Our customers move bar, tube and beams between bays that have no rails between them. We want to add a trackless, battery-driven transfer cart for long goods to our range, at 60 carts a year.

1. Payload 15 t, set down by overhead crane and centred across the cart. Goods are mostly 4 to 6 m long; lots as short as 1.5 m must also ride at the full 15 t.
2. Goods up to 1,300 mm wide and 450 mm high must be kept from rolling off sideways. One person must be able to clear the sides by hand for side loading.
3. At least 140 mm free height under the goods, for slings. Loading face no higher than 800 mm; at least 90 mm ground clearance on a level floor.
4. The cart is no longer than 4,600 mm, stays within 2,200 mm of width at any steering angle, and turns within an outer radius of 6 m.
5. Floors are concrete, with up to 30 mm difference in height between left and right wheels. The drive must keep its grip there. Ramps are up to 5 %; the cart must climb them and hold on them without power.
6. At least 12 m/min loaded on the level, and a creep speed of 3 m/min or less.
7. 48 V, to suit our chargers, with 6 kW of traction power. Six hours of loaded travel per charge. Cells can be inspected from above.
8. The operator walks alongside with a cable or radio control. The cart carries emergency stops of its own, stops for obstacles in both directions, and warns by light and sound.
9. Empty mass under 5 t, for our workshop crane. Lifting points must not stand out from the sides.
10. Indoor use, 0 to 40 °C. Wheels can be changed without opening the drive.
11. Works cost under 25,000 euros.

The designer's answer:

**Where the fifteen tonnes go**

The short lots worry me more than the long bars. Slings need a gap, so the goods lie on raised cross beams, and a 1.5 m lot must reach two of them. The battery has to be reached from above, so the deck's middle belongs to a hatch, 1150 x 520 mm. I put one bolster at each end, 1792 mm from the middle, and the third just behind the hatch at 628 mm. The rear pair is then 1164 mm apart.

With axles 1345 mm either side of the middle, a lot on that pair has its centre at 1210 mm and puts (1210 + 1345) / 2690 = 95 % of its weight on the rear axle. With about 0.9 t of the cart's own weight, each rear wheel bears 8 t. A full-length load gives 5.2 t. In front the worst case is the load on the front and middle bolsters, about 6.3 t a wheel. For crane set-down I multiply the payload by 1.5.

The wheels are 500 x 180 mm with polyurethane treads of 95 Shore A. At 8 t that is 78,500 / (500 x 180) = 0.87 MPa; a 400 mm wheel would raise it by a quarter. The 500 mm wheel still allows a deck at 550 mm and a loading face at 720.

**Keeping the driving wheels down**

On a rigid four-wheeled frame a dip can unload a driving wheel, so one axle has to rock. If the rear one rocks, the support triangle narrows to a point under the short lots: at 1210 mm its half width is about 40 mm. If the front one rocks, it is 0.95 x 765 = 727 mm. The front axle therefore rocks by 1.5° on two greased 70 mm trunnions, which takes 1600 x sin 1.5° = 42 mm between the wheels. Polyurethane buffers cushion it and welded blocks end the travel.

The rocker also carries the drive. One motor with a differential would lie lengthwise in the middle, where trunnion and pivot plate are. I use two 3 kW motors, each with a stock 160:1 helical-bevel reducer. At 80 % efficiency a wheel gets 19.1 x 160 x 0.8 = 2440 Nm. Cart and load weigh 18.55 t, or 182 kN. With 2.5 % assumed rolling resistance, a 5 % ramp needs 182 x 0.075 x 0.25 / 2 = 1.7 kNm a wheel. Speed is 1500 / 160 = 9.4 rpm, or 14.7 m/min. Spring-applied brakes of 16 Nm on the motors give 2560 Nm at each wheel.

A reducer shaft shouldn't carry 6 t, so each wheel has its own 42CrMo4 shaft in two spherical roller bearings, and a gear coupling passes torque only. The wheel sits outboard of both bearings, so six nuts release it. The price is that the outer bearing sees 126 / 70 = 1.8 times the wheel load.

**Steering at the back**

Free castors are cheap, but a 500 x 180 wheel sweeps a radius of 266 mm even with no trail. Inside the side plates its pivot could lie no further out than 614 mm, and it would swing round at every reversal. I hang the rear wheels on limited kingpins at 600 mm instead, join them by a tie rod and set them with one electric push rod. The steering controller sets both drive motors' speeds to suit the angle.

Turning a wheel at rest takes its load on an assumed arm of 53 mm: 78.5 x 0.053 = 4.16 kNm. Both need 8.3 / 0.28 = 30 kN straight ahead, and I estimate 57 kN at the worse lock. The push rod gives 63 kN, which is a thin margin, and at 20 mm/s its 357 mm stroke takes 18 s from lock to lock.

At crane set-down the 70 mm spindle sees 114 kN on 65 mm at its shoulder: 7.4 kNm, or 220 MPa nominal in 42CrMo4. Each kingpin turns in two bronze bushes, and the upper one's collar carries the weight on a hardened washer.

**Frame, goods and battery**

The longitudinals are S355 hollow sections, 120 x 160 x 10. The front pair lies 605 mm from the middle, outside the reducers. The rear pair must clear the steered wheels, so it lies at 390. The two pairs overlap between the bulkheads. On the present three bolsters their worst moment comes from an end one, 447 mm beyond its axle: 7.5 t x 1.5 x 9.81 x 0.447 = 49 kNm on two beams of about 207 cm³ each, or 119 MPa without help from the deck. Short lots near the middle will bring 93 kN x 1.145 m = 106 kNm. Even two of the four beams there would bear that, at 256 MPa against 355. The bulkheads' ends stand flush in windows in the side plates and serve as lifting lugs.

Four pipe stakes stand in sockets beside the end bolsters, 1454 mm apart inside and 515 mm above the loading face. Each weighs about 6 kg and lifts out.

Level travel takes 4.6 kN x 0.245 m/s = 1.1 kW at the floor, so I allow 1.7 kW from the battery. Six hours use about 10 kWh. Lithium would be lighter, but the mass limit is generous and the cost limit isn't, so I take 24 sealed lead cells of 400 Ah: 19 kWh in a tray under the hatch. The 5 mm gap round the hatch vents them through about 135 cm².

The control box is recessed in the rear plate, and two cheeks beside it stand out further than any control. Long cables run in steel conduits under the deck. The motor leads hang in an S, so they follow the rocker.

**Sixty a year**

That number doesn't pay for press tools. Frame, rocker and axle are cut plate and sawn sections, welded; sheet parts are laser cut and bent. Most flat plates need only an outline, and notches let the cross plates drop over the beams. Wheel cores are sand cast, with draft on the rims, and one ring mould cures the treads of both kinds. Shafts and pins are turned and ground. The kingpin bores are ground in line after the axle is welded and stress relieved, because welding would pull them out of line.

The frame is welded upside down on its deck, then turned for bolsters and sockets. Rocker, geared motors, bearing units and driving wheels follow, then steering, rear wheels and control box. The filled battery tray goes up from below and is connected last. Notches in the hubs let the housing screws through, so a bearing unit comes off whole.

**Against the brief**

- Payload: met by calculation, with lots centred. The margin is thinnest in the rear axle's upper flange, beyond its webs: at set-down 114 kN x 80 mm on 130 x 40 mm gives 263 MPa in bending. The kingpin's side force brings that to about 283 MPa straight ahead and 330 at full lock, where S355 of this thickness yields at 345. That is too thin: the flange must be 50 mm, for 263 x 0.8² + 67 x 0.8 = 222 MPa against 335, with the axle's pads to suit, since a crane can still set a lot on the rear pair. On the rear pair, every 100 mm off centre adds 1 t to one rear wheel.
- Side restraint: met for long goods. Missed for short lots, which meet only one stake a side and need chocks. They must ride near the middle, on the third bolster and a removable fourth 200 mm ahead of the middle, with two stakes beside each. The fourth must bridge the hatch without covering its vent gap. Stakes lift out by hand: met, 6 kg.
- Sling height 170 mm, loading face 720, ground clearance 105 unloaded: met.
- Length 4103 mm over hood and cheeks: met. Width at full lock about 1905: met, though the rear wheels then stand some 55 mm outside the deck. To spare the operator's feet, each needs a bolted guard beyond its sweep, with a flexible skirt near the floor. Outer turning radius about 5.4 m: met.
- Uneven floor: met where one axle stands askew, 42 mm. Missed where both tilt by 30 mm in opposite directions: that is a twist of 2.2°, and the rocker stops at 1.5°. It must swing at least 2.2°, which takes softer buffers and a higher deck, or the rocker strikes the front beams and the driving wheels strike their arches. The loading face has 80 mm to spare.
- Ramp: met for full-length loads, which need a grip of 0.17. Missed for short lots at the rear: only 2.5 t stays on the driving wheels, and climbing would need 0.55. Holding needs 0.37 there, so these lots stay off ramps. Near the middle their centre lies (628 - 200) / 2 = 214 mm behind it, so they leave 15 x (1345 - 214) / 2690 + 1.75 = 8.1 t on the driving wheels, and climbing needs 0.17.
- Speed 14.7 m/min, creep 2: met by calculation.
- 48 V, 6 kW and cells under a hatch: met. Six hours' travel: to be tested.
- Lamps and horn: met. Cable or radio control: met on the cart, with a socket and a receiver; the hand units are bought separately. Own stops: met with three, at the rear and on the right side; the front and left rely on the hand control. The left side needs two as well, one of them within reach from the front. Obstacle stopping both ways: to be tested.
- Mass: met at an estimated 3550 kg. Flush lifting points: met.
- Indoor use: to be tested at both temperatures. Wheel change: met, though a rear wheel needs its guard, cap and lock nut off and brings its bearings along.
- Cost: not costed. Lead cells, stock reducers and welded plate serve it.

The steering arm's weld is the part I would watch. With a blocked wheel at the far lock I estimate 225 MPa where it bears 260.

Not yet in the model that follows, and all holding up its release:
- the thicker axle flange
- the short lots' new place and stakes
- the rear wheels' guards
- the rocker's wider swing and the higher deck
- the left-hand stops

design.py (build123d, millimetres) builds the pieces and their assembly, and ends with product, the parts list, where each made piece names the folder of its shop programs. Its other words: bodies: what moves as one, the first standing still; joins: how the copies of a body hold; joints: a tree, each at 0 in the pose drawn; stops: copies that meet at the end of a range; loops: pins that close a linkage; couples: gears, screws, belts and cables; rolls: how it runs on the floor; cables: drawn only; order: each copy with the way it comes from, and how far; show: about six seconds of the product at work; along: threaded on before the wire is fixed; bends: pressed aside as the other moves; carries: the load of its use; yearly: how many are made in a year; spec: the ratings, loads, sizes and flows of such a product; drives: what moves each axis; tools: tool points with their payload. Part 1 of 4:

FILE: design.py
"""Trackless battery transfer cart, 15 t, with three bolsters and four stakes.

The front is at -x and the left side at -y. Two geared motors drive the front wheels, and ride with them on a levelling
rocker. The rear wheels hang on kingpins at the ends of a rigid axle, and an electric push rod steers them.
"""

import math

from build123d import *


# ---- deck and skin
DECK_LENGTH, DECK_WIDTH, DECK_TOP, DECK_T = 4000, 1800, 550, 12
DECK_SEAM, OVERHANG, SKIN_T, SKIRT = 745, 10, 10, 125
UNDER = DECK_TOP - DECK_T
END_OUT, SIDE_OUT = DECK_LENGTH / 2 - OVERHANG, DECK_WIDTH / 2 - OVERHANG
END_IN, SIDE_IN = END_OUT - SKIN_T, SIDE_OUT - SKIN_T
HATCH_LENGTH, HATCH_WIDTH, HATCH_GAP = 1150, 520, 5  # the gap, 135 cm2 in all, vents the battery and lies clear of its cells
HATCH_EYES = 1000  # plugged holes for lifting eyes
LEDGE_W, LEDGE_T, LEDGE_LENGTH, LEDGE_OVER, LEDGE_XS = 40, 10, 100, 17, (-500, 0, 500)
AXLE_X, WHEEL_R = 1345, 250
ARCH_R, ARCH_Z, ARCH_END_R, ARCH_BELLY_R = 320, 208, 90, 400
WINDOW_X, WINDOW_Z, WINDOW_LENGTH, WINDOW_HEIGHT, WINDOW_R = 850, 425, 170, 100, 22
SLOT_Y, SLOT_Z, SLOT_PITCH, SLOT_LENGTH, SLOT_W, SLOT_LEAN = 320, 335, 174, 270, 11, 19
RATING_X, RATING_Z, RATING_SIZE = 1700, 478, (105, 72, 1)
AERIAL_X, AERIAL_Z = 1907, 470
LAMP_Y, LAMP_Z, LAMP_SCREWS, LAMP_BASE_T = 768, 381, 88, 6
# A stop button lies in a pocket at each end of the right side, and two cheeks on the rear plate stand out beyond the controls
SIDE_STOP_X, SIDE_STOP_Z, STOP_WINDOW, POCKET_W, POCKET_H, POCKET_DEPTH, POCKET_T = 1700, 455, 100, 116, 110, 18, 3
CHEEK_Y, CHEEK_OUT, CHEEK_ZS, CHEEK_R = 385, 65, (135, 525), 40
SENSOR_Z, HOOD, HOOD_WALL, HOOD_LENGTH, HOOD_CORNER, HOOD_SCREWS, HOOD_BASE_T = 459, 55, 3, 55, 3, 72, 3

# ---- bolsters and stakes
BOLSTER_X, MID_BOLSTER_X = 1792, 628
BOLSTER_LENGTH, BOLSTER_H, FLANGE_W, FLANGE_T, WEB_T = 1750, 170, 88, 10, 8
BOLSTER_TOP = DECK_TOP + BOLSTER_H
STAKE_X, STAKE_Y, STAKE_TOP, STAKE_D, STAKE_WALL, LID_T = 1715, 765, 1235, 76.1, 5, 4
SOCKET_D, SOCKET_WALL, SEAT_H = 88.9, 5.6, BOLSTER_H - FLANGE_T
CAP_W, CAP_IN, CAP_OUT, GUSSET_TOP, GUSSET_FOOT = 140, 70, 60, 66, 122

# ---- frame under the deck
BEAM_W, BEAM_H, BEAM_WALL, BEAM_R, FRONT_BEAM_Y, REAR_BEAM_Y = 120, 160, 10, 20, 605, 390
BEAM_BOTTOM, WELD_GAP = UNDER - BEAM_H, 0.5
BULKHEAD_X, BULKHEAD_T, BULKHEAD_BOTTOM, LUG_Y, LUG_HOLE = 835, 15, 280, 858, 30
BULKHEAD_IN = BULKHEAD_X - BULKHEAD_T / 2
BEAM_LENGTH = END_IN + BULKHEAD_IN
RIB_XS, RIB_T, RIB_BOTTOM = (-420, 0, 420), 10, 300
CHANNEL_H, CHANNEL_W, CHANNEL_WALL = 100, 50, 6
CROSS_CHANNEL = 2 * FRONT_BEAM_Y - BEAM_W
GROMMET_D, GROMMET_Z, GROMMET_YS = 12, 508, (-525, -470, 525)  # the front's three leads pass the cross channel
FRONT_OUTRIGGER, REAR_OUTRIGGER = SIDE_IN - FRONT_BEAM_Y - BEAM_W / 2, SIDE_IN - REAR_BEAM_Y - BEAM_W / 2
STIFFENER_H, STIFFENER_T, STIFFENER_LENGTH = 50, 10, 260
STIFFENERS = [(-1000, -250), (-1000, 250), (-AXLE_X, 0), *[(x, side * y) for x, y in ((1045, 180), (AXLE_X, 180), (1640, 230)) for side in (-1, 1)]]
CONDUIT_D, CONDUIT_WALL, CONDUIT_Y, CONDUIT_END, SHORT_CONDUIT_START = 48.3, 2.6, 500, 1560, 800
CONDUIT_Z = UNDER - CONDUIT_D / 2
CLIP_T, CLIP_W, CLIP_TAB = 2, 12, 9  # DIN 3016 cable clips under the right beams
STOP_LEAD_D, STOP_CLIP_X, STEERING_LEAD_D, STEERING_CLIP_X = 6, -1750, 12, 1750
CLAMP_HOLE = 6.6  # holds a piece on the machine's table

# ---- levelling rocker, which is the drive axle
PIVOT_Z, ROCK = 350, 1.5
ROCKER_T, ROCKER_GAP, ROCKER_TOP, ROCKER_BELLY, ROCKER_FLOOR, ROCKER_END_TOP, ROCKER_NECK, ROCKER_NOTCH = 30, 300, 515, 230, 130, 355, 533, 164
ROCKER_W, ROCKER_SHOULDER, ROCKER_CLAMPS = ROCKER_GAP + 2 * ROCKER_T, 430, (300, 160)
MOUNT_T, MOUNT_W, MOUNT_H, MOUNT_IN, MOUNT_PLAY = 25, 380, 290, 675, 0.4
MOUNT_OUT = MOUNT_IN + MOUNT_T
PIVOT_D, PIVOT_PLAY, PIVOT_BUSH_D, PIVOT_COLLAR_D, PIVOT_COLLAR_T = 70, 0.2, 80, 98, 4
PIVOT_SHIM_D, PIVOT_SHIM_T = 90, 2  # DIN 988 rings; their thickness is picked at assembly, to set the rocker's end play
PIVOT_PLATE_IN, PIVOT_PLATE_T, PIVOT_LOBE, PIVOT_SHOULDER_H = ROCKER_W / 2 + PIVOT_COLLAR_T + 3, 20, 85, 35
PIVOT_PLATE_OUT = PIVOT_PLATE_IN + PIVOT_PLATE_T
PIVOT_SPIGOT_D, PIVOT_FLANGE_D, PIVOT_FLANGE_T, PIVOT_SCREWS, PIVOT_CIRCLE = 95, 150, 16, 6, 125
PIVOT_TIP, PIVOT_STEP, PIVOT_SEAT = ROCKER_GAP / 2 - 2, ROCKER_W / 2 + PIVOT_COLLAR_T + PIVOT_PLAY + PIVOT_SHIM_T, PIVOT_PLATE_OUT
PIVOT_END, PIVOT_GREASE_Z, GREASE_HOLE = PIVOT_SEAT + PIVOT_FLANGE_T, (ROCKER_GAP + ROCKER_T) / 2, 5
STAY_Y, STAY_T, STAY_BOTTOM = 100, 10, 320
STOP_T, STOP_SIZE = 6, (350, 70)
STOP_EDGE = (BEAM_BOTTOM - STOP_T - PIVOT_Z - (ROCKER_END_TOP - PIVOT_Z) / math.cos(math.radians(ROCK))) / math.tan(math.radians(ROCK))
BUFFER_D, BUFFER_H, BUFFER_STUD, BUFFER_X, BRACKET_W = 80, 80, 25, 260, 100  # a buffer takes 22 kN before the rocker meets its stop

# ---- wheels; z runs outward from the wheel's middle
WHEEL_W, RIM_R, RIM_IN, TREAD_EDGE = 180, 215, 198, 6
TREAD_COMPOUND = "polyurethane (AU, ISO 1629), 95 Shore A"
CROWN_R, CROWN_W, PARTING, DRAFT = 227, 152, 40, math.tan(math.radians(1.2))  # the rim's crown under the tread
REGISTER_D, REGISTER_DEPTH = 400, 6  # cut in the rim in one clamping with the bore, it centres the tread's mould
DRIVE_Y, CARRIER_Y = 800, 765
DISC_IN, DISC_OUT, SEAT_Z, NUT_Z, SEAT_RINGS = 32, 52, 30, 50, (95, 115, 127)
STUDS, STUD_CIRCLE, STUD_TURN, PILOT_D, SPOT_D = 6, 210, 5, 140, 34
CARRIER_WEB, RIBS, RIB_TURN, RIB_ROOT, RIB_TOPS = (-50, -30), 6, 35, 16, (66, 78)
BOSS_R, BOSS_IN, BOSS_OUT, BOSS_CORE_D, CLAMP_CIRCLE = 80, -80, 82, 98, 300
TAPER_BORE, TAPER_D, TAPER_W, TAPER_ZS = 70, 110, 31, (-65, 9)  # ISO 355 bearing 33014
CAP_BOLTS, CAP_CIRCLE, CAP_THREAD, CAP_FLANGE_D, CAP_FLANGE_T, CAP_SPIGOT = 12, 133, 16, 152, 8, 4
DOME_D, DOME_R, DOME_WALL, HUB_CAP_TOP, BEARING_CAP_TOP = 100, 16, 3, 86, 107
BEAD_D, BEAD_ZS = 108, (66, 69)  # two levers under this bead lift the hub cap off

# ---- drive shaft and housing, in the wheel's frame
ROLLER_BORE, ROLLER_D, ROLLER_W, ROLLER_ZS = 90, 160, 40, (-146, -76)  # ISO 15 bearing 22218
SEAL_D, SEAL_W, SHOULDER_D = 110, 12, 146  # ISO 6194 lip seals; on the drive shafts their lips face outward, and let spent grease out
SHAFT_IN, SHAFT_STEP, SHAFT_OUT, SHAFT_D, COLLAR_D = -238, -165, 52, 80, 102
KEY_W, KEY_H, KEY_LENGTH, KEY_DEPTH, KEYWAY_TOP, KEY_ZS = 22, 14, 63, 9, 45.4, (15.5, -201.5)  # DIN 6885 A
HUB_IN, HUB_BACK, HUB_FLOOR, HUB_OUT, HUB_BOSS_D, HUB_D = -20, 8, SHAFT_OUT, 62, 130, 255
END_WASHER_D, END_WASHER_T, END_THREAD = 92, 8, 32
HOUSING_D, HOUSING_IN, HOUSING_OUT, HOUSING_FLANGE_D, HOUSING_FLANGE_T = 200, -150, -22, 268, 22
HOUSING_SEAT = MOUNT_OUT - DRIVE_Y
# The housing's screws pass through notches between the hub's studs, so the unit goes on and off with its hub in place.
HUB_NOTCH, NOTCH_TURN = 28, 180 / STUDS
HOUSING_SCREWS, HOUSING_CIRCLE, HOUSING_TURN, COVER_SCREWS, COVER_CIRCLE, COVER_D = STUDS, 236, STUD_TURN + NOTCH_TURN, 6, 180, 197
HOUSING_NIPPLE = Rot(0, 0, HOUSING_TURN + NOTCH_TURN + 180) * Pos(HOUSING_FLANGE_D / 2, 0, HOUSING_SEAT + HOUSING_FLANGE_T / 2) * Rot(0, 90, 0)
COVER_THREAD, FLOAT, COUPLING_LENGTH = 17, 0.2, 192
BEARING_FIT, CUP_FIT, HUB_FIT, KEY_FIT, BUSH_FIT, RUNNING_FIT, PILOT_FIT = 0.06, 0.04, 0.08, 0.04, 0.09, 0.06, 0.1
BUSH_CLOSE = 0.08  # a bronze bush is bored larger by as much as it closes when it is pressed in

# ---- reducer, motor and brake
RATIO, MOTOR_NM, MOTOR_RPM, GEAR_YIELD = 160, 19.1, 1500, 0.8
REDUCER_Y, REDUCER_FOOT, FOOT_T, FOOT_HOLES, REDUCER_HALF, OUTPUT_D, OUTPUT_END = 320, 212, 30, (200, 184), 115, 60, 235
REDUCER_PLATE_YS, FOOT_LENGTH, OUTPUT_BOSS_D, INPUT_X, INPUT_Z = (185, 450), 270, 136, -250, 26
FOOT_SHIM, FOOT_SHIM_T = 45, 3  # shims of 0 to 6 on the feet, measured from a mandrel in the housing bores, bring the reducer's shaft into line
MOTOR_FLANGE_D, MOTOR_FLANGE_T, MOTOR_CIRCLE, MOTOR_SPIGOT, MOTOR_SHAFT = 250, 14, 215, 180, 28  # IEC FF215
MOTOR_D, MOTOR_LENGTH, BRAKE_D, BRAKE_LENGTH, BRAKE_CIRCLE = 176, 264, 152, 58, 132
GUARD_T, GUARD_H, GUARD_LENGTH, GUARD_Y, GUARD_FLOOR, GUARD_CORNER, GUARD_HOLE = 2, 70, 280, 533, 126, 8, 10
GUARD_END_H, GUARD_SCREW_YS, GUARD_SCREW_Z = 270, (460, 620), 170
ROOF_T, ROOF_Y, ROOF_Z, ROOF_H = 3, 440, 351, 106
ROOF_LENGTH = MOUNT_IN - ROOF_Y

# ---- rear axle and steering
# A rear wheel bears 5.2 t with the 15 t on all three bolsters, and 8 t with them on the two close ones; everything here is sized for 8 t.
REAR_WHEEL_NEWTONS = 78500
KINGPIN_Y, KINGPIN_D, KINGPIN_BUSH_D, KINGPIN_BUSH_LENGTH, KINGPIN_FLANGE_D, KINGPIN_FLANGE_T, KINGPIN_GREASE = 600, 60, 70, 38, 85, 2, 22
KNUCKLE, KNUCKLE_H, KNUCKLE_IN, KNUCKLE_OUT, KNUCKLE_COLLAR_D, SPINDLE_END, SPINDLE_THREAD = 100, 92, -60, 70, 85, 224, 65
LOCK_Z, LOCK_GROOVE_D, LOCK_GROOVE_W, LOCK_GROOVE_R = 30, 54, 15, 1.5
THRUST_D, THRUST_WASHER_T = 95, 7.5  # ISO 104 shaft washer WS 81212
THRUST_COLLAR_D, THRUST_COLLAR_T, THRUST_LAND, THRUST_GROOVE_R, THRUST_GROOVE = 114, 10, 1.5, 2, 1
THRUST_SEAT_D, THRUST_SINK, THRUST_BUSH_LENGTH = THRUST_COLLAR_D + 2, 2, 37
THRUST_H = THRUST_WASHER_T + THRUST_LAND + THRUST_COLLAR_T - THRUST_SINK
ARM_T, ARM_HOLE, ARM_WELD, ARM_PLAY = 30, 63, 15, 2
ARM_PAD_X, ARM_PAD_IN = KNUCKLE / 2 + ARM_WELD + 3, ARM_WELD + 3 - KNUCKLE_IN
ARM_TOP = WHEEL_R - KNUCKLE_H / 2
ARM_Z = ARM_TOP - ARM_T / 2
AXLE_W, AXLE_T, AXLE_WEB_T, AXLE_WEB_X, AXLE_WEB_END, AXLE_NOTCH, AXLE_PAD = 130, 40, 20, 30, 520, (410, 55), (160, 120)
AXLE_FLOOR, AXLE_ROOF = ARM_TOP - ARM_T - ARM_PLAY, WHEEL_R + KNUCKLE_H / 2 + THRUST_H
AXLE_GAP, AXLE_TOP, KINGPIN_Z = AXLE_ROOF - AXLE_FLOOR, AXLE_ROOF + AXLE_T, (AXLE_FLOOR + AXLE_ROOF) / 2
KINGPIN_LENGTH, LOCK_GROOVE_Z = AXLE_GAP + 2 * (AXLE_T + KINGPIN_FLANGE_T), WHEEL_R + LOCK_Z - KINGPIN_Z
TRACK_ARM, ACKERMANN, PUSH_ARM, TAIL_Y, TAIL_ROOT, EYE_R, EYE_HOLE, EYE_BUSH = 260, 13.5, 280, 400, 160, 35, 39, 35
TRACK_X, TRACK_IN = TRACK_ARM * math.cos(math.radians(ACKERMANN)), TRACK_ARM * math.sin(math.radians(ACKERMANN))
TRACK_Y, INNER_LOCK, OUTER_LOCK = KINGPIN_Y - TRACK_IN, 45, 35
FORK, FORK_GAP, FORK_PIN_D, FORK_THROAT, FORK_BACK = 70, 35.4, 35, 72, 40  # DIN 71752, 35 x 72
TIE_STUD, TIE_PITCH, FORK_NUT_AF, FORK_NUT = 36, 2, 55, 18  # M36 x 2, with thin nuts to DIN 439
FORK_LENGTH, FORK_PIN_END, FORK_PIN_HEAD = FORK_THROAT + FORK_BACK, FORK / 2 + 7, (44, 6)
PIN_SCREW, PIN_SCREW_Y = 16, 26
CLIP_GROOVE_D, CLIP_GROOVE_W, CLIP_Z = 33, 1.6, -FORK / 2 - 0.2  # DIN 471, 35
TIE_D, TIE_WALL, TIE_THREAD, TIE_END = 50, 8, 45, TRACK_Y - FORK_LENGTH - FORK_NUT - 5
PUSH_ROD_LENGTH, PISTON_Z, PISTON_LENGTH, RAM_THROAT = KINGPIN_Y + TAIL_Y, 380, 40, 110
# Steering a wheel at rest takes its load on an arm of 53, for tyre, bushes and thrust face: 4160 Nm at 8 t.
# Both then take 30 kN of the push rod straight ahead, and 57 kN at the worse lock.
SCRUB_ARM, PUSH_NEWTONS = 53, 63000


def push_stroke(angle):
    """How far the push rod runs out to turn the left knuckle; it stops just short of that angle."""
    turn = math.radians(0.99 * angle)
    return round(math.hypot(PUSH_ARM * (1 - math.cos(turn)), PUSH_ROD_LENGTH - PUSH_ARM * math.sin(turn)) - PUSH_ROD_LENGTH)


STROKE_IN, STROKE_OUT = push_stroke(OUTER_LOCK), push_stroke(-INNER_LOCK)

# ---- battery
CELL_SIZE, CELL_RIB, CELL_COLUMNS, CELL_ROWS, POST_Y, POST_H, POST_THREAD = (142, 160, 370), 2, 8, 3, 40, 10, 18  # the block lies under the hatch
LINK_D, LINK_EYE, LINK_T, LINK_BOW, SHORT_LINK, LONG_LINK = 14, 30, 8, 0.1, CELL_SIZE[1] - 2 * POST_Y, CELL_SIZE[0]
TRAY_T, TRAY_BEND, TRAY_BOTTOM, TRAY_FLANGE, TRAY_HOLE, TRAY_HOLE_XS = 6, 6, 110, 425, 12, (-525, -175, 175, 525)
PAD_SIZE, PAD_FITTED, PAD_Z = (460, 100, 20), 14, 290  # sponge pads wedge the cells, and take up 1 of scatter in each
TRAY_IN_X, TRAY_IN_Y = CELL_COLUMNS * CELL_SIZE[0] / 2 + PAD_FITTED, CELL_ROWS * CELL_SIZE[1] / 2 + PAD_FITTED
TRAY_LENGTH, TRAY_DEPTH, TRAY_END_H, TRAY_FLOOR = 2 * TRAY_IN_X + 40, BEAM_BOTTOM - TRAY_BOTTOM, 245, TRAY_BOTTOM + TRAY_T
POST_TOP = TRAY_FLOOR + CELL_SIZE[2] + POST_H

# ---- control box in the rear plate
# Places on its back wall and panels are (y, z) from its middle.
BOX_Z, BOX_W, BOX_H, BOX_DEPTH, BOX_T, BOX_BEND = 280, 632, 250, 230, 5, 5
BOX_BACK = END_OUT - BOX_DEPTH
BOX_FRAME, PANEL_SIZE, PANEL_Y = (710, 296), (324, 296, 3), 163
FRAME_HOLES = [(y, z) for y in (-342, 342) for z in (-80, 80)]
PANEL_HOLES = [(y, z) for y in (-130, 130) for z in (-137, 137)]
PANEL_X = END_OUT + BOX_T + PANEL_SIZE[2]
GEAR_BASE_T, TERMINAL_H = 5, 70
# Switchgear: its middle, in an upper and a lower row between the two controllers, and its screws from there.
CONTROLLER_YS, CONTROLLER_SCREWS = (-243, 243), [(y, z) for y in (-52, 52) for z in (-78, 78)]
UPPER_ROW, LOWER_ROW, GEAR_H = 57, -58, 110
GEAR_AT = {"converter": (-122, UPPER_ROW), "minus": (-48, UPPER_ROW), "branch": (9, UPPER_ROW), "contactor": (78, UPPER_ROW), "fuse": (142, UPPER_ROW),
           "safety": (36, LOWER_ROW), "steering": (101, LOWER_ROW), "precharge": (162, LOWER_ROW)}
GEAR_SCREWS = [(0, -48), (0, 48)]
BOARD_AT, BOARD_SIZE, BOARD_SPACER, PLUG_H = (-79, LOWER_ROW), (190, 100, 1.6), 12, 8
BOARD_HOLES = [(x, y) for x in (-90, 0, 90) for y in (-30, 30)]
GEAR_HOLES = [*[(at + y, z) for at in CONTROLLER_YS for y, z in CONTROLLER_SCREWS], *[(at[0] + y, at[1] + z) for at in GEAR_AT.values() for y, z in GEAR_SCREWS]]
SPACER_HOLES = [(BOARD_AT[0] + y, BOARD_AT[1] + z) for y, z in BOARD_HOLES]
# The relay board's plugs: middle on the board, and poles.
PLUGS = {"supply": (-85, 42, 2), "left drive": (-63, 42, 7), "rear sensor": (-38, 42, 4), "charger": (-22, 42, 2), "safety": (1, 42, 8), "right drive": (36, 42, 8),
         "steering": (71, 42, 8), "radio": (-68, -42, 11), "pendant": (-22, -42, 11), "front sensor": (11, -42, 4), "left front lamp": (26, -42, 2),
         "left rear lamp": (38, -42, 2), "power lamp": (50, -42, 2), "right front lamp": (62, -42, 2), "right rear lamp": (74, -42, 2), "horn": (86, -42, 2)}
# Glands: depth from the back of the box, then height in a side wall or y in the top.
MOTOR_GLAND, SIDE_GLANDS = (172, -55), [(172, 15), (130, -95), (130, -20), (130, 45), (130, 80)]
STEERING_GLAND, STOP_GLAND = (100, 12), (97, 80)  # on the right only
SIDE_HOLES = [*[(side, size, at) for side in (-1, 1) for size, at in [(32, MOTOR_GLAND), *[(16, at) for at in SIDE_GLANDS]]], (1, 20, STEERING_GLAND), (1, 16, STOP_GLAND)]
BATTERY_GLANDS, CHARGE_GLANDS, TOP_GLANDS, BOX_DRAINS = [(120, 130), (120, -48)], [(140, 215), (108, 245)], [(150, -110), (150, 285)], [(200, -290), (200, 290)]
# Devices on the control panel, from its middle; and (y, z) of those in the rear plate above the box, so that no heavy lead hangs on a panel.
STOP_AT, RESET_AT, KEY_AT, PILOT_AT, PENDANT_AT, KNOB_AT, GAUGE_AT = (-90, 55), (-30, 55), (30, 55), (90, 55), (-15, -50), (43, -50), (111, -50)
BUTTONS = [STOP_AT, RESET_AT, KEY_AT, PILOT_AT, PENDANT_AT, KNOB_AT]
ISOLATOR_AT, CHARGE_AT = (115, 486), (230, 486)
BUTTON_D, BARREL_D = 22, 52  # IEC 60947-5-1 cut-out; 2 inch instrument cut-out
RADIO_AT, HORN_AT, EAR_SCREWS = (-620, BOX_Z - 40), (620, BOX_Z - 70), 130
HORN_MOUTH_D, HORN_THROAT_D, HORN_FLARE = 90, 30, 25
GRILLE_PITCH, GRILLE_LENGTHS = SLOT_W + SKIN_T, (58, 86, 86, 58)  # upright slots in the rear plate, over the horn's mouth

# ---- ISO fasteners by thread: pitch, clearance hole; heads as (across, height, key)
PITCH = {3: 0.5, 4: 0.7, 5: 0.8, 6: 1, 8: 1.25, 10: 1.5, 12: 1.75, 16: 2, 20: 2.5, 24: 3}
CLEAR = {3: 3.2, 4: 4.5, 5: 5.5, 6: 6.6, 8: 9, 10: 11, 12: 13.5, 16: 17.5, 20: 22}
CAP_HEADS = {3: (5.5, 3, 2.5), 4: (7, 4, 3), 5: (8.5, 5, 4), 8: (13, 8, 6), 10: (16, 10, 8), 12: (18, 12, 10), 16: (24, 16, 14), 20: (30, 20, 17)}
HEX_HEADS = {8: (13, 5.3), 16: (24, 10), 20: (30, 12.5)}

UP = (Align.CENTER, Align.CENTER, Align.MIN)
DOWN = (Align.CENTER, Align.CENTER, Align.MAX)
CUT = Mode.SUBTRACT


def rims(part, *circles):
    """The circular edges round z with these (diameter, z)."""
    return [e for e in part.edges().filter_by(GeomType.CIRCLE) for d, z in circles if abs(2 * e.radius - d) < 0.005 and (e.arc_center - Vector(0, 0, z)).length < 0.005]


def hole_edges(part, d, z):
    """The circular edges of this diameter at that z, wherever they lie."""
    return [e for e in part.edges().filter_by(GeomType.CIRCLE) if abs(2 * e.radius - d) < 0.005 and abs(e.arc_center.Z - z) < 0.005]


def corners(sketch, *points):
    """The sketch's vertices at these places."""
    return [v for v in sketch.vertices() for p in points if math.dist((v.X, v.Y), p) < 0.01]


def steps(*rows):
    """The half section of a turned piece: (diameter, from z, to z) up the outside, then down the bore."""
    points = [(d / 2, z) for d, z0, z1 in rows for z in (z0, z1)]
    return [p for p, q in zip(points, points[1:] + points[:1]) if p != q]


def turned(rows, *chamfers):
    """A stepped round piece; each chamfer is (leg, (diameter, z), ...)."""
    with BuildPart() as piece:
        with BuildSketch(Plane.XZ):
            Polygon(*steps(*rows), align=None)
        revolve(axis=Axis.Z)
        for leg, *circles in chamfers:
            chamfer(rims(piece, *circles), leg)
    return piece.part


def bar(width, height, length):
    with BuildPart() as piece:
        Box(width, height, length, align=UP)
    return piece.part


def pipe(d, wall, length):
    with BuildPart() as piece:
        with BuildSketch():
            Circle(d / 2)
            Circle(d / 2 - wall, mode=CUT)
        extrude(amount=length)
    return piece.part


# ================================================================ deck and skin

def make_deck_centre_plate():
    # The deck is butt welded from three plates and ground flush.
    with BuildPart() as piece:
        with BuildSketch():
            Rectangle(2 * DECK_SEAM, DECK_WIDTH)
            RectangleRounded(HATCH_LENGTH, HATCH_WIDTH, 10, mode=CUT)
        extrude(amount=DECK_T)
    return piece.part


def make_deck_end_plate():
    with BuildPart() as piece:
        with BuildSketch() as plan:
            Rectangle(DECK_LENGTH / 2 - DECK_SEAM, DECK_WIDTH, align=(Align.MIN, Align.CENTER))
            fillet(plan.vertices().group_by(Axis.X)[-1], 4)
        extrude(amount=DECK_T)
    return piece.part


def make_hatch():
    with BuildPart() as piece:
        with BuildSketch():
            RectangleRounded(HATCH_LENGTH - 2 * HATCH_GAP, HATCH_WIDTH - 2 * HATCH_GAP, 10 - HATCH_GAP)
            with GridLocations(HATCH_EYES, 0, 2, 1):
                Circle(6, mode=CUT)
        extrude(amount=DECK_T)
    return piece.part


def make_short_ledge():
    return bar(LEDGE_W, LEDGE_T, LEDGE_LENGTH)


def make_side_plate():
    # The side is longer than the laser's table, so it has a butt weld over each wheel
    with BuildPart() as piece:
        with BuildSketch() as side:
            with Locations((0, SKIRT)):
                Rectangle(2 * AXLE_X, UNDER - SKIRT, align=(Align.CENTER, Align.MIN))
            with Locations((-AXLE_X, ARCH_Z), (AXLE_X, ARCH_Z)):
                Circle(ARCH_R, mode=CUT)
            fillet(side.vertices().group_by(Axis.Y)[0], ARCH_BELLY_R)
            with Locations((-WINDOW_X, WINDOW_Z), (WINDOW_X, WINDOW_Z)):
                RectangleRounded(WINDOW_LENGTH, WINDOW_HEIGHT, WINDOW_R, mode=CUT)
        extrude(amount=SKIN_T)
    return piece.part


def make_corner_plate():
    with BuildPart() as piece:
        with BuildSketch() as side:
            with Locations((0, SKIRT)):
                Rectangle(END_IN - AXLE_X, UNDER - SKIRT, align=Align.MIN)
            with Locations((0, ARCH_Z)):
                Circle(ARCH_R, mode=CUT)
            fillet(side.vertices().group_by(Axis.Y)[0].sort_by(Axis.X)[0], ARCH_END_R)
        extrude(amount=SKIN_T)
    return piece.part


def make_aerial_corner_plate():
    with BuildPart() as piece:
        add(make_corner_plate())
        with Locations((AERIAL_X - AXLE_X, AERIAL_Z, SKIN_T)):
            Hole(6)
    return piece.part


def make_stop_corner_plate():
    # The window for a stop button
    with BuildPart() as piece:
        add(make_corner_plate())
        with BuildSketch():
            with Locations((SIDE_STOP_X - AXLE_X, SIDE_STOP_Z)):
                RectangleRounded(STOP_WINDOW, STOP_WINDOW, 10)
        extrude(amount=SKIN_T, mode=CUT)
    return piece.part


def make_stop_pocket():
    # Welded behind the window, it keeps the button inside the deck's edge; open above and below
    outline = trough(POCKET_W, POCKET_DEPTH, POCKET_T)
    with BuildPart() as piece:
        with BuildSketch():
            add(outline)
        extrude(amount=POCKET_H / 2, both=True)
        with Locations(Plane.XZ):
            Hole(BUTTON_D / 2 + 0.2)
    return piece.part


def make_panel_cheek():
    # One on each side of the control box; they meet a wall or pallet before the controls do
    with BuildPart() as piece:
        with BuildSketch() as side:
            with Locations((0, CHEEK_ZS[0])):
                Rectangle(CHEEK_OUT, CHEEK_ZS[1] - CHEEK_ZS[0], align=Align.MIN)
            fillet(side.vertices().group_by(Axis.X)[-1], CHEEK_R)
        extrude(amount=SKIN_T)
    return piece.part


def end_plate():
    """What both ends have: holes for the sensor, its hood and two lamps."""
    with BuildPart() as piece:
        with BuildSketch():
            with Locations((0, SKIRT)):
                Rectangle(2 * SIDE_OUT, UNDER - SKIRT, align=(Align.CENTER, Align.MIN))
            with Locations((0, SENSOR_Z)):
                Circle(9.5, mode=CUT)
                with GridLocations(HOOD_SCREWS, 0, 2, 1):
                    Circle(2.5, mode=CUT)
            with Locations((-LAMP_Y, LAMP_Z), (LAMP_Y, LAMP_Z)):
                Circle(8, mode=CUT)
                with GridLocations(0, LAMP_SCREWS, 1, 2):
                    Circle(2, mode=CUT)
        extrude(amount=SKIN_T)
    return piece.part


def make_front_plate():
    with BuildPart() as piece:
        add(end_plate())
        with BuildSketch():
            for side in (-1, 1):
                with Locations(*[(side * (SLOT_Y + k * SLOT_PITCH), SLOT_Z) for k in range(3)]):
                    SlotOverall(SLOT_LENGTH, SLOT_W, rotation=90 - side * SLOT_LEAN)
        extrude(amount=SKIN_T, mode=CUT)
    return piece.part


def make_rear_plate():
    # Openings for control box, isolator and charging socket, and the horn's grille
    with BuildPart() as piece:
        add(end_plate())
        with BuildSketch():
            with Locations((0, BOX_Z)):
                RectangleRounded(BOX_W + 2 * BOX_T + 6, BOX_H + 6, 5)
                with Locations(*FRAME_HOLES, *[(y + side * PANEL_Y, z) for side in (-1, 1) for y, z in PANEL_HOLES]):
                    Circle(3)
            with Locations(ISOLATOR_AT, CHARGE_AT):
                Circle(BARREL_D / 2 + 0.2)
            with Locations(RADIO_AT, HORN_AT):
                with GridLocations(EAR_SCREWS, 0, 2, 1):
                    Circle(2.5)
            for place, length in zip(GridLocations(GRILLE_PITCH, 0, len(GRILLE_LENGTHS), 1), GRILLE_LENGTHS):
                with Locations(Pos(*HORN_AT) * place):
                    SlotOverall(length, SLOT_W, rotation=90)
        extrude(amount=SKIN_T, mode=CUT)
    return piece.part


def make_rating_plate():
    with BuildPart() as piece:
        with BuildSketch():
            RectangleRounded(*RATING_SIZE[:2], 3)
        extrude(amount=RATING_SIZE[2])
    return piece.part


# ================================================================ frame

def beam(*threads):
    """A box beam with a vent and drain, and these (size, z) tapped in its underside."""
    with BuildPart() as piece:
        with BuildSketch():
            RectangleRounded(BEAM_W, BEAM_H, BEAM_R)
            RectangleRounded(BEAM_W - 2 * BEAM_WALL, BEAM_H - 2 * BEAM_WALL, BEAM_R - BEAM_WALL, mode=CUT)
        extrude(amount=BEAM_LENGTH)
        for d, z in ((8, BEAM_LENGTH / 2), *threads):
            with Locations(Plane.XZ.offset(BEAM_H / 2)):
                with Locations((0, z)):
                    Hole(d / 2, BEAM_WALL + 1)
    return piece.part


FRONT_BEAM_THREADS = [(5, END_IN + STOP_CLIP_X)]
REAR_BEAM_THREADS = [*[(10, BULKHEAD_IN + x) for x in TRAY_HOLE_XS], (5, BULKHEAD_IN + STEERING_CLIP_X)]


def make_front_beam():
    return beam(*FRONT_BEAM_THREADS)


def make_rear_beam():
    return beam(*REAR_BEAM_THREADS)


def notches(beam_ys, conduit_ys):
    """What a cross plate loses at its top edge, to drop over beams and conduits."""
    with BuildSketch() as sketch:
        for y in beam_ys:
            with Locations((y, UNDER)):
                RectangleRounded(BEAM_W + 2 * WELD_GAP, 2 * BEAM_H, BEAM_R)
        for y in conduit_ys:
            with Locations((y, UNDER)):
                SlotOverall(2 * CONDUIT_D, CONDUIT_D + WELD_GAP, rotation=90)
    return sketch.sketch


def bulkhead(beam_y, conduit_ys):
    """A full-width plate whose ends stand in the side windows as lifting lugs."""
    openings = notches((-beam_y, beam_y), conduit_ys)
    with BuildPart() as piece:
        with BuildSketch():
            with Locations((0, BULKHEAD_BOTTOM)):
                Rectangle(2 * SIDE_IN, UNDER - BULKHEAD_BOTTOM, align=(Align.CENTER, Align.MIN))
            with Locations((0, WINDOW_Z)):
                Rectangle(2 * SIDE_OUT, WINDOW_HEIGHT - 4 * WELD_GAP)
                with GridLocations(2 * LUG_Y, 0, 2, 1):
                    Circle(LUG_HOLE / 2, mode=CUT)
            add(openings, mode=CUT)
        extrude(amount=BULKHEAD_T)
    return piece.part


def make_front_bulkhead():
    return bulkhead(FRONT_BEAM_Y, (-CONDUIT_Y, CONDUIT_Y))


def make_rear_bulkhead():
    return bulkhead(REAR_BEAM_Y, (-CONDUIT_Y, 0, CONDUIT_Y))


def make_rib():
    inner, openings = REAR_BEAM_Y + BEAM_W / 2, notches([FRONT_BEAM_Y], [])
    with BuildPart() as piece:
        with BuildSketch():
            Polygon((inner, BEAM_BOTTOM), (inner + 70, RIB_BOTTOM), (SIDE_IN, RIB_BOTTOM), (SIDE_IN, UNDER), (FRONT_BEAM_Y, UNDER),
                    (FRONT_BEAM_Y, UNDER - 60), (inner, UNDER - 60), align=None)
            add(openings, mode=CUT)
        extrude(amount=RIB_T)
    return piece.part


def channel(length):
    with BuildPart() as piece:
        with BuildSketch():
            Rectangle(CHANNEL_H, CHANNEL_W, align=(Align.CENTER, Align.MIN))
            with Locations((0, CHANNEL_WALL)):
                Rectangle(CHANNEL_H - 2 * CHANNEL_WALL, CHANNEL_W, align=(Align.CENTER, Align.MIN), mode=CUT)
        extrude(amount=length)
    return piece.part


def make_cross_channel():
    with BuildPart() as piece:
        add(channel(CROSS_CHANNEL))
        with Locations(Plane.XZ):
            with Locations(*[(UNDER - CHANNEL_H / 2 - GROMMET_Z, CROSS_CHANNEL / 2 + y) for y in GROMMET_YS]):
                Hole(GROMMET_D / 2, CHANNEL_WALL + 1)
    return piece.part


def make_front_outrigger():
    return channel(FRONT_OUTRIGGER)


def make_rear_outrigger():
    return channel(REAR_OUTRIGGER)


def make_stiffener():
    return bar(STIFFENER_T, STIFFENER_H, STIFFENER_LENGTH)


def make_long_conduit():
    return pipe(CONDUIT_D, CONDUIT_WALL, 2 * CONDUIT_END)


def make_short_conduit():
    return pipe(CONDUIT_D, CONDUIT_WALL, CONDUIT_END - SHORT_CONDUIT_START)


def mirrored(half):
    """A whole outline from its right half."""
    return [*half, *[(-y, z) for y, z in reversed(half)]]


def make_pivot_plate():
    # Its shoulders bear up under the front beams, and its lower edge rises over the reducers' necks.
    openings, shoulder = notches((-FRONT_BEAM_Y, FRONT_BEAM_Y), (-CONDUIT_Y, CONDUIT_Y)), BEAM_BOTTOM - PIVOT_SHOULDER_H
    edge = [(PIVOT_LOBE, PIVOT_Z - PIVOT_LOBE), (REDUCER_Y - 100, BEAM_BOTTOM), (REDUCER_Y + 130, BEAM_BOTTOM), (CONDUIT_Y, shoulder)]
    with BuildPart() as piece:
        with BuildSketch() as sketch:
            Polygon(*mirrored([*edge, (FRONT_BEAM_Y + 20, shoulder), (FRONT_BEAM_Y + 20, UNDER)]), align=None)
            fillet(corners(sketch, *mirrored(edge)), 60)
            add(openings, mode=CUT)
            with Locations((0, PIVOT_Z)):
                Circle(PIVOT_SPIGOT_D / 2, mode=CUT)
                with PolarLocations(PIVOT_CIRCLE / 2, PIVOT_SCREWS):
                    Circle(6, mode=CUT)
        extrude(amount=PIVOT_PLATE_T)
        chamfer(hole_edges(piece, PIVOT_SPIGOT_D, PIVOT_PLATE_T), 1)
    return piece.part


def stay(length, far_bottom):
    """A knee under the deck that braces a pivot plate against the next cross member."""
    with BuildPart() as piece:
        with BuildSketch():
            Polygon((0, STAY_BOTTOM), (length, far_bottom), (length, UNDER), (0, UNDER), align=None)
        extrude(amount=STAY_T)
    return piece.part


def make_front_stay():
    return stay(BOLSTER_X - AXLE_X - PIVOT_PLATE_OUT, UNDER - CHANNEL_H + 10)


def make_rear_stay():
    return stay(AXLE_X - PIVOT_PLATE_OUT - BULKHEAD_IN - BULKHEAD_T, BEAM_BOTTOM)


def make_stop_block():
    return bar(*STOP_SIZE, STOP_T)


# ================================================================ levelling rocker
# Its plates are bored singly and welded in a jig, on one mandrel through the pivot bores and one through the housing bores.
# The frame's two pivot plates are welded on a mandrel too; the short bushes and their play take what the welds pull.

def make_rocker_plate():
    # Its ends pass under the front beams, and it is notched from below for the reducers' necks.
    neck = [(ROCKER_NECK, ROCKER_END_TOP), (ROCKER_NECK, ROCKER_SHOULDER), (ROCKER_SHOULDER, ROCKER_TOP)]
    with BuildPart() as piece:
        with BuildSketch() as sketch:
            Polygon(*mirrored([(REDUCER_Y, ROCKER_BELLY), (REDUCER_Y, ROCKER_FLOOR), (MOUNT_IN, ROCKER_FLOOR), (MOUNT_IN, ROCKER_END_TOP), *neck]), align=None)
            fillet(corners(sketch, *mirrored(neck)), 30)
            with Locations((-REDUCER_Y, WHEEL_R + INPUT_Z), (REDUCER_Y, WHEEL_R + INPUT_Z)):
                Circle(ROCKER_NOTCH / 2, mode=CUT)
                Rectangle(ROCKER_NOTCH, WHEEL_R, align=(Align.CENTER, Align.MAX), mode=CUT)
            with Locations((0, PIVOT_Z)):
                Circle(PIVOT_BUSH_D / 2, mode=CUT)
                with GridLocations(*ROCKER_CLAMPS, 2, 2):
                    Circle(CLAMP_HOLE / 2, mode=CUT)
            with Locations(*[(side * y, GUARD_SCREW_Z) for side in (-1, 1) for y in GUARD_SCREW_YS]):
                Circle(4, mode=CUT)
        extrude(amount=ROCKER_T)
        chamfer(hole_edges(piece, PIVOT_BUSH_D, ROCKER_T), 1)
    return piece.part


def make_bearing_plate():
    # It closes the rocker's end. The housing's spigot has play in its bore, and six screws clamp the flange.
    with BuildPart() as piece:
        with BuildSketch():
            RectangleRounded(MOUNT_W, MOUNT_H, 20)
            Circle((HOUSING_D + MOUNT_PLAY) / 2, mode=CUT)
            with PolarLocations(HOUSING_CIRCLE / 2, HOUSING_SCREWS, HOUSING_TURN):
                Circle(8, mode=CUT)
            with PolarLocations(HOUSING_CIRCLE / 2 + 10, 4, 45):
                Circle(CLAMP_HOLE / 2, mode=CUT)
        extrude(amount=MOUNT_T)
        chamfer(rims(piece, (HOUSING_D + MOUNT_PLAY, MOUNT_T)), 1)
    return piece.part


def make_reducer_plate():
    with BuildPart() as piece:
        with BuildSketch():
            with Locations((0, REDUCER_PLATE_YS[0] - REDUCER_Y)):
                Rectangle(ROCKER_GAP, REDUCER_PLATE_YS[1] - REDUCER_PLATE_YS[0], align=(Align.CENTER, Align.MIN))
            with GridLocations(*FOOT_HOLES, 2, 2):
                Circle(10, mode=CUT)
        extrude(amount=MOUNT_T)
    return piece.part


def make_buffer_bracket():
    # The buffer stands on its origin.
    with BuildPart() as piece:
        with BuildSketch():
            Circle(BRACKET_W / 2)
            Rectangle(BUFFER_X - ROCKER_W / 2, BRACKET_W, align=(Align.MAX, Align.CENTER))
            Circle(6, mode=CUT)
        extrude(amount=ROCKER_T)
    return piece.part


def flanged_bush(bore, seat, length, flange_d, flange_t):
    return turned([(seat + BUSH_FIT, -length, 0), (flange_d, 0, flange_t), (bore, flange_t, -length)], (0.8, (seat + BUSH_FIT, -length), (bore, -length), (bore, flange_t)))


def make_pivot_bush():
    return flanged_bush(PIVOT_D + PIVOT_PLAY, PIVOT_BUSH_D, ROCKER_T, PIVOT_COLLAR_D, PIVOT_COLLAR_T)


def grease_way(face, cross_z, d):
    """A nipple's thread in the end face at that z, and the way from it to a cross hole in a journal of that diameter."""
    end = math.copysign(1, face - cross_z)
    with BuildPart() as way:
        with Locations(Plane(origin=(0, 0, face), z_dir=(0, 0, -end))):
            Cylinder(5, 12, align=UP)
            Cylinder(4.5, abs(face - cross_z) + 4, align=UP)
        with Locations(Plane(origin=(0, 0, cross_z), z_dir=(1, 0, 0))):
            Cylinder(GREASE_HOLE / 2, d / 2 + 1, align=UP)
    return way.part


def make_pivot_pin():
    # A flanged trunnion; z runs out from the rocker's middle. Its shoulder takes the rocker's thrust, by a shim ring, from the bush's collar.
    journal, spigot = PIVOT_D - RUNNING_FIT, PIVOT_SPIGOT_D - PILOT_FIT
    with BuildPart() as piece:
        add(turned([(journal, PIVOT_TIP, PIVOT_STEP), (spigot, PIVOT_STEP, PIVOT_SEAT), (PIVOT_FLANGE_D, PIVOT_SEAT, PIVOT_END), (0, PIVOT_END, PIVOT_TIP)],
                   (1.5, (journal, PIVOT_TIP)), (1, (spigot, PIVOT_STEP), (PIVOT_FLANGE_D, PIVOT_END))))
        add(grease_way(PIVOT_END, PIVOT_GREASE_Z, journal), mode=CUT)
        with PolarLocations(PIVOT_CIRCLE / 2, PIVOT_SCREWS):
            Hole(CLEAR[12] / 2)
    return piece.part


# ================================================================ bolsters and stakes
# The shop has no rolled I-section, so each bolster is welded from a web and two flanges

def make_bolster_web():
    return bar(BOLSTER_LENGTH, BOLSTER_H - 2 * FLANGE_T, WEB_T)


def make_bolster_flange():
    return bar(FLANGE_W, BOLSTER_LENGTH, FLANGE_T)


def make_notched_flange():
    with BuildPart() as piece:
        add(make_bolster_flange())
        with BuildSketch():
            with Locations(*[(STAKE_X + CAP_OUT - BOLSTER_X, side * STAKE_Y) for side in (-1, 1)]):
                Rectangle(CAP_IN + CAP_OUT, CAP_W + WELD_GAP, align=(Align.MAX, Align.CENTER))
        extrude(amount=FLANGE_T, mode=CUT)
    return piece.part


def make_socket():
    return pipe(SOCKET_D, SOCKET_WALL, SEAT_H)


def make_seat_cap():
    with BuildPart() as piece:
        with BuildSketch() as plan:
            with Locations((CAP_OUT, 0)):
                Rectangle(CAP_IN + CAP_OUT, CAP_W, align=(Align.MAX, Align.CENTER))
            fillet(plan.vertices().group_by(Axis.X)[0], 4)
            Circle(SOCKET_D / 2 - SOCKET_WALL, mode=CUT)
        extrude(amount=FLANGE_T)
    return piece.part


def make_gusset():
    with BuildPart() as piece:
        with BuildSketch():
            Polygon((SOCKET_D / 2, 0), (GUSSET_FOOT, 0), (GUSSET_TOP, SEAT_H), (SOCKET_D / 2, SEAT_H), align=None)
        extrude(amount=WEB_T)
    return piece.part


def make_stake():
    # Open below, where it stands on the deck inside its socket.
    return pipe(STAKE_D, STAKE_WALL, STAKE_TOP - DECK_TOP - LID_T)


def make_stake_lid():
    with BuildPart() as piece:
        Cylinder(STAKE_D / 2 - 1, LID_T, align=UP)
    return piece.part


# ================================================================ wheels

def rim_outside(parting):
    """The rim's crown from the inner face to the outer, with draft from the parting."""
    return [(RIM_R, -WHEEL_W / 2), (CROWN_R - (CROWN_W / 2 + parting) * DRAFT, -CROWN_W / 2), (CROWN_R, parting),
            (CROWN_R - (CROWN_W / 2 - parting) * DRAFT, CROWN_W / 2), (RIM_R, WHEEL_W / 2)]

def rim(parting, stock):
    """The rim's outline from the inside of its inner face, over the crown, to the inside of its outer face; stock lies on both faces."""
    face, inside = WHEEL_W / 2 + stock, RIM_IN + stock * 1.5 * DRAFT
    edge = lambda side: [(RIM_R - stock * 1.5 * DRAFT, side * face)] * bool(stock)
    return [(inside, -face), *edge(-1), *rim_outside(parting), *edge(1), (inside, face)]


def register(face):
    """The recess in that face of the rim, with its lead-in."""
    r, z = REGISTER_D / 2, WHEEL_W / 2
    return ring(*[(a, face * b) for a, b in ((r - 10, z - REGISTER_DEPTH), (r, z - REGISTER_DEPTH), (r, z - 1), (r + 1, z), (r - 10, z))])


def rim_inside(z, face):
    """Where the rim's inside meets a web at z, seen from that face."""
    return RIM_IN - abs(face * WHEEL_W / 2 - z) * 1.5 * DRAFT, z


def make_tread():
    # Polyurethane of 95 Shore A, cured on the rim. 8 t are 0.87 MPa on 500 x 180, and squeeze it by 8% where 10% are allowed at walking pace.
    with BuildPart() as piece:
        with BuildSketch(Plane.XZ) as section:
            Polygon((WHEEL_R, -WHEEL_W / 2), (WHEEL_R, WHEEL_W / 2), *reversed(rim_outside(PARTING)), align=None)
            fillet(section.vertices().group_by(Axis.X)[-1], TREAD_EDGE)
        revolve(axis=Axis.Z)
    return piece.part


def drive_wheel_casting(stock=0):
    """Rim and flat web, with two seat rings behind the web."""
    a, b, c = SEAT_RINGS
    seat, bore, roots = SEAT_Z - stock, PILOT_D / 2 - stock, [rim_inside(DISC_OUT, 1), rim_inside(DISC_IN, -1)]
    flank = (DISC_IN - seat) * 0.4
    with BuildPart() as piece:
        with BuildSketch(Plane.XZ) as section:
            Polygon(*rim(PARTING, stock), roots[0], (bore + 0.2 * stock, DISC_OUT), *[(bore, PARTING)] * bool(stock), (bore + 0.2 * stock, seat),
                    (a + 1 - flank, seat), (a + 1, DISC_IN), (b - 1, DISC_IN), (b - 1 + flank, seat), (c + 1 - flank, seat), (c + 1, DISC_IN), roots[1], align=None)
            fillet(corners(section, *roots), 10)
            fillet(corners(section, *[(r, DISC_IN) for r in (a + 1, b - 1, c + 1)]), 2.5)
        revolve(axis=Axis.Z)
    return piece.part


def make_drive_wheel():
    with BuildPart() as piece:
        add(drive_wheel_casting())
        add(register(-1), mode=CUT)
        chamfer(rims(piece, (PILOT_D, SEAT_Z)), 1)
        with Locations((0, 0, DISC_OUT)):
            with PolarLocations(STUD_CIRCLE / 2, STUDS):
                CounterBoreHole(CLEAR[16] / 2, SPOT_D / 2, DISC_OUT - NUT_Z)
    return piece.part


def carrier_wheel_casting(stock=0):
    """Rim, deep-set web, boss and six ribs."""
    back, front = CARRIER_WEB
    boss = lambda z: (BOSS_R + (BOSS_OUT + PARTING - abs(z + PARTING)) * DRAFT, z)
    roots = [rim_inside(front, 1), boss(front), boss(back), rim_inside(back, -1)]
    with BuildPart() as rib:
        with BuildSketch(Plane.YZ.offset(BOSS_R - 4)) as blade:
            with Locations((0, front)):
                Trapezoid(RIB_ROOT, RIB_TOPS[1] - front, 88.5, align=(Align.CENTER, Align.MIN))
                Rectangle(2 * RIB_ROOT, 5, align=(Align.CENTER, Align.MAX))
            fillet(corners(blade, (-RIB_ROOT / 2, front), (RIB_ROOT / 2, front)), 6)
        extrude(amount=RIM_IN - BOSS_R + 6)
        split(bisect_by=Plane(origin=(BOSS_R, 0, RIB_TOPS[0]), z_dir=(RIB_TOPS[0] - RIB_TOPS[1] + 2, 0, RIM_IN - BOSS_R)), keep=Keep.BOTTOM)
        fillet(rib.faces().sort_by(Axis.Z)[-1].edges().sort_by(SortBy.LENGTH)[-2:], 4)
    with BuildPart() as piece:
        with BuildSketch(Plane.XZ) as section:
            Polygon(*rim(-PARTING, stock), *roots[:2], boss(BOSS_OUT + stock), (0, BOSS_OUT + stock), (0, BOSS_IN - stock),
                    boss(BOSS_IN - stock), *roots[2:], align=None)
            fillet(corners(section, *roots), 10)
        revolve(axis=Axis.Z)
        with PolarLocations(0, RIBS, 30):
            add(rib.part)
    return piece.part


def make_carrier_wheel():
    seat = TAPER_D - CUP_FIT
    with BuildPart() as piece:
        add(carrier_wheel_casting())
        add(register(1), mode=CUT)
        Cylinder(BOSS_CORE_D / 2, WHEEL_W, mode=CUT)
        with Locations((0, 0, TAPER_ZS[0] + TAPER_W)):
            Cylinder(seat / 2, WHEEL_W / 2, align=DOWN, mode=CUT)
        with Locations((0, 0, TAPER_ZS[1])):
            Cylinder(seat / 2, WHEEL_W / 2, align=UP, mode=CUT)
        chamfer(rims(piece, (seat, BOSS_IN), (seat, BOSS_OUT)), 1)
        with Locations((0, 0, BOSS_OUT)):
            with PolarLocations(CAP_CIRCLE / 2, CAP_BOLTS):
                Hole(4, CAP_THREAD)
        with PolarLocations(CLAMP_CIRCLE / 2, RIBS):
            Hole(CLAMP_HOLE / 2)  # clamping and drain holes
    return piece.part


def dome(d, base, top):
    """A cup with a rounded crown, open at z = base."""
    with BuildPart() as piece:
        with BuildSketch(Plane.XZ) as section:
            Polygon(*steps((d, base, top), (0, top, top - DOME_WALL), (DOME_D - 2 * DOME_WALL, top - DOME_WALL, base)), align=None)
            fillet(corners(section, (d / 2, top)), DOME_R)
            fillet(corners(section, (DOME_D / 2 - DOME_WALL, top - DOME_WALL)), DOME_R - DOME_WALL)
        revolve(axis=Axis.Z)
    return piece.part


def make_hub_cap():
    with BuildPart() as piece:
        add(dome(DOME_D + BUSH_FIT, HUB_FLOOR, HUB_CAP_TOP))
        chamfer(rims(piece, (DOME_D + BUSH_FIT, HUB_FLOOR)), 0.8)
        add(turned([(BEAD_D, *BEAD_ZS), (DOME_D - DOME_WALL, *reversed(BEAD_ZS))]))
    return piece.part


def make_bearing_cap():
    spigot, end, face = TAPER_D - PILOT_FIT, BOSS_OUT - CAP_SPIGOT, BOSS_OUT + CAP_FLANGE_T
    with BuildPart() as piece:
        add(turned([(spigot, end, BOSS_OUT), (CAP_FLANGE_D, BOSS_OUT, face), (DOME_D - 2 * DOME_WALL, face, end)], (0.8, (spigot, end), (CAP_FLANGE_D, face))))
        add(dome(DOME_D, face, BEARING_CAP_TOP))
        with PolarLocations(CAP_CIRCLE / 2, CAP_BOLTS):
            Hole(CLEAR[8] / 2)
    return piece.part


# ================================================================ drive shaft and housing

def make_drive_shaft():
    # The journals are p6, drawn at the upper limit, so that the heavily loaded inner rings can't creep; the bearings have C3 play, and go on warmed.
    journal, seat = ROLLER_BORE + BEARING_FIT, SHAFT_D + HUB_FIT
    collar = (ROLLER_ZS[0] + ROLLER_W, ROLLER_ZS[1])
    with BuildPart() as piece:
        add(turned([(seat, SHAFT_IN, SHAFT_STEP), (journal, SHAFT_STEP, collar[0]), (COLLAR_D, *collar), (journal, collar[1], HUB_IN), (seat, HUB_IN, SHAFT_OUT),
                    (16, SHAFT_OUT, SHAFT_OUT - END_THREAD), (0, SHAFT_OUT - END_THREAD, SHAFT_IN)],
                   (1, (seat, SHAFT_IN), (journal, SHAFT_STEP), (journal, HUB_IN), (seat, SHAFT_OUT))))
        with BuildSketch(Plane.YZ.offset(SHAFT_D / 2 - KEY_DEPTH)):
            with Locations(*[(0, z) for z in KEY_ZS]):
                SlotOverall(KEY_LENGTH + KEY_FIT, KEY_W - KEY_FIT, rotation=90)
        extrude(amount=KEY_H, mode=CUT)
    return piece.part


def make_hub():
    # It goes on with 125 to 190 kN on the bench, while the shaft's inner end stands on the press's table; no bearing takes that force.
    pilot = PILOT_D - PILOT_FIT
    with BuildPart() as piece:
        add(turned([(HUB_BOSS_D, HUB_IN, HUB_BACK), (HUB_D, HUB_BACK, SEAT_Z), (pilot, SEAT_Z, HUB_OUT), (DOME_D, HUB_OUT, HUB_FLOOR), (SHAFT_D, HUB_FLOOR, HUB_IN)],
                   (1, (HUB_BOSS_D, HUB_IN), (HUB_D, HUB_BACK), (HUB_D, SEAT_Z), (DOME_D, HUB_OUT), (SHAFT_D, HUB_IN)), (2, (pilot, HUB_OUT))))
        with Locations((0, 0, HUB_IN)):
            Box(KEYWAY_TOP, KEY_W, HUB_FLOOR - HUB_IN, align=(Align.MIN, Align.CENTER, Align.MIN), mode=CUT)
        with PolarLocations(STUD_CIRCLE / 2, STUDS):
            Hole(8)
        with BuildSketch(Plane.XY.offset(HUB_BACK)):
            with PolarLocations((HOUSING_CIRCLE + HUB_NOTCH) / 2, HOUSING_SCREWS, NOTCH_TURN):
                SlotCenterToCenter(HUB_NOTCH, HUB_NOTCH)
        extrude(amount=SEAT_Z - HUB_BACK, mode=CUT)
    return piece.part


def make_end_washer():
    return pipe(END_WASHER_D, (END_WASHER_D - CLEAR[16]) / 2, END_WASHER_T)


def make_bearing_housing():
    spigot, face, floor = HOUSING_D - PILOT_FIT, HOUSING_SEAT + HOUSING_FLANGE_T, ROLLER_ZS[1] + ROLLER_W
    with BuildPart() as piece:
        add(turned([(spigot, HOUSING_IN, HOUSING_SEAT), (HOUSING_FLANGE_D, HOUSING_SEAT, face), (HOUSING_D, face, HOUSING_OUT),
                    (SEAL_D, HOUSING_OUT, HOUSING_OUT - SEAL_W), (SHOULDER_D, HOUSING_OUT - SEAL_W, floor), (ROLLER_D, floor, HOUSING_IN)],
                   (1, (spigot, HOUSING_IN), (HOUSING_FLANGE_D, face), (HOUSING_FLANGE_D, HOUSING_SEAT), (ROLLER_D, HOUSING_IN), (SEAL_D, HOUSING_OUT)), (6, (HOUSING_D, HOUSING_OUT))))
        with PolarLocations(HOUSING_CIRCLE / 2, HOUSING_SCREWS, HOUSING_TURN):
            Hole(CLEAR[16] / 2)
        with Locations((0, 0, HOUSING_IN)):
            with PolarLocations(COVER_CIRCLE / 2, COVER_SCREWS):
                Cylinder(4, COVER_THREAD, align=UP, mode=CUT)
        # Grease way from the underside of the flange to the room between the bearings.
        with Locations(HOUSING_NIPPLE):
            CounterBoreHole(4.5, 5, 12, 60)
    return piece.part


def make_housing_cover():
    # Its spigot leaves the bearings a little float.
    spigot, nose, back = ROLLER_D - PILOT_FIT, ROLLER_ZS[0] - FLOAT, HOUSING_IN - SEAL_W
    with BuildPart() as piece:
        add(turned([(COVER_D, back, HOUSING_IN), (spigot, HOUSING_IN, nose), (SHOULDER_D, nose, HOUSING_IN), (SEAL_D, HOUSING_IN, back)],
                   (0.8, (COVER_D, back), (spigot, nose), (SEAL_D, back))))
        with PolarLocations(COVER_CIRCLE / 2, COVER_SCREWS):
            Hole(CLEAR[8] / 2)
    return piece.part


def trough(width, height, t):
    """The section of a U that is bent from sheet: its floor lies on y = 0, and its bends have a radius of one thickness."""
    with BuildSketch() as section:
        Rectangle(width, height, align=(Align.CENTER, Align.MIN))
        with Locations((0, t)):
            Rectangle(width - 2 * t, height, align=(Align.CENTER, Align.MIN), mode=CUT)
        fillet(corners(section, (-width / 2, 0), (width / 2, 0)), 2 * t)
        fillet(corners(section, (t - width / 2, t), (width / 2 - t, t)), t)
    return section.sketch


def make_coupling_guard():
    # It closes the rocker from below; y runs outward along the axle.
    outline = trough(ROCKER_W + 2 * GUARD_T, GUARD_H, GUARD_T)
    with BuildPart() as piece:
        with BuildSketch(Plane.XZ):
            add(outline)
        extrude(amount=GUARD_LENGTH / 2, both=True)
        fillet(piece.edges().filter_by(Axis.X).group_by(Axis.Z)[-1], GUARD_CORNER)
        with Locations(Plane.YZ):
            with Locations(*[(y - GUARD_Y, GUARD_SCREW_Z - GUARD_FLOOR) for y in GUARD_SCREW_YS]):
                Hole(GUARD_HOLE / 2)
    return piece.part


def make_guard_roof():
    # Welded between the rocker's plates, it closes the coupling's room from above; y runs outward along the axle.
    with BuildPart() as piece:
        with BuildSketch(Plane.YZ) as section:
            Polygon((0, 0), (ROOF_LENGTH, 0), (ROOF_LENGTH, ROOF_T), (ROOF_T, ROOF_T), (ROOF_T, ROOF_H), (0, ROOF_H), align=None)
            fillet(corners(section, (0, 0)), 2 * ROOF_T)
            fillet(corners(section, (ROOF_T, ROOF_T)), ROOF_T)
        extrude(amount=ROCKER_GAP / 2, both=True)
    return piece.part


def make_guard_end():
    # It closes the guard's inner end round the reducer's output boss, foot screws and foot.
    half, foot, screw, ear = ROCKER_GAP / 2 - 2, FOOT_LENGTH / 2 + 2, FOOT_HOLES[0] / 2 + 22, WHEEL_R + REDUCER_FOOT - GUARD_FLOOR - GUARD_T - 2
    with BuildPart() as piece:
        with BuildSketch() as sketch:
            Polygon(*mirrored([(half, 0), (half, ear), (foot, ear), (foot, ear - FOOT_T), (screw, ear - FOOT_T), (screw, GUARD_END_H)]), align=None)
            fillet([v for v in sketch.vertices() if v.Y > 0], 3)
            with Locations((0, WHEEL_R - GUARD_FLOOR - GUARD_T - OUTPUT_BOSS_D / 2 - 3)):
                SlotOverall(2 * GUARD_END_H, OUTPUT_BOSS_D + 6, rotation=90, align=(Align.MIN, Align.CENTER), mode=CUT)
        extrude(amount=GUARD_T)
    return piece.part
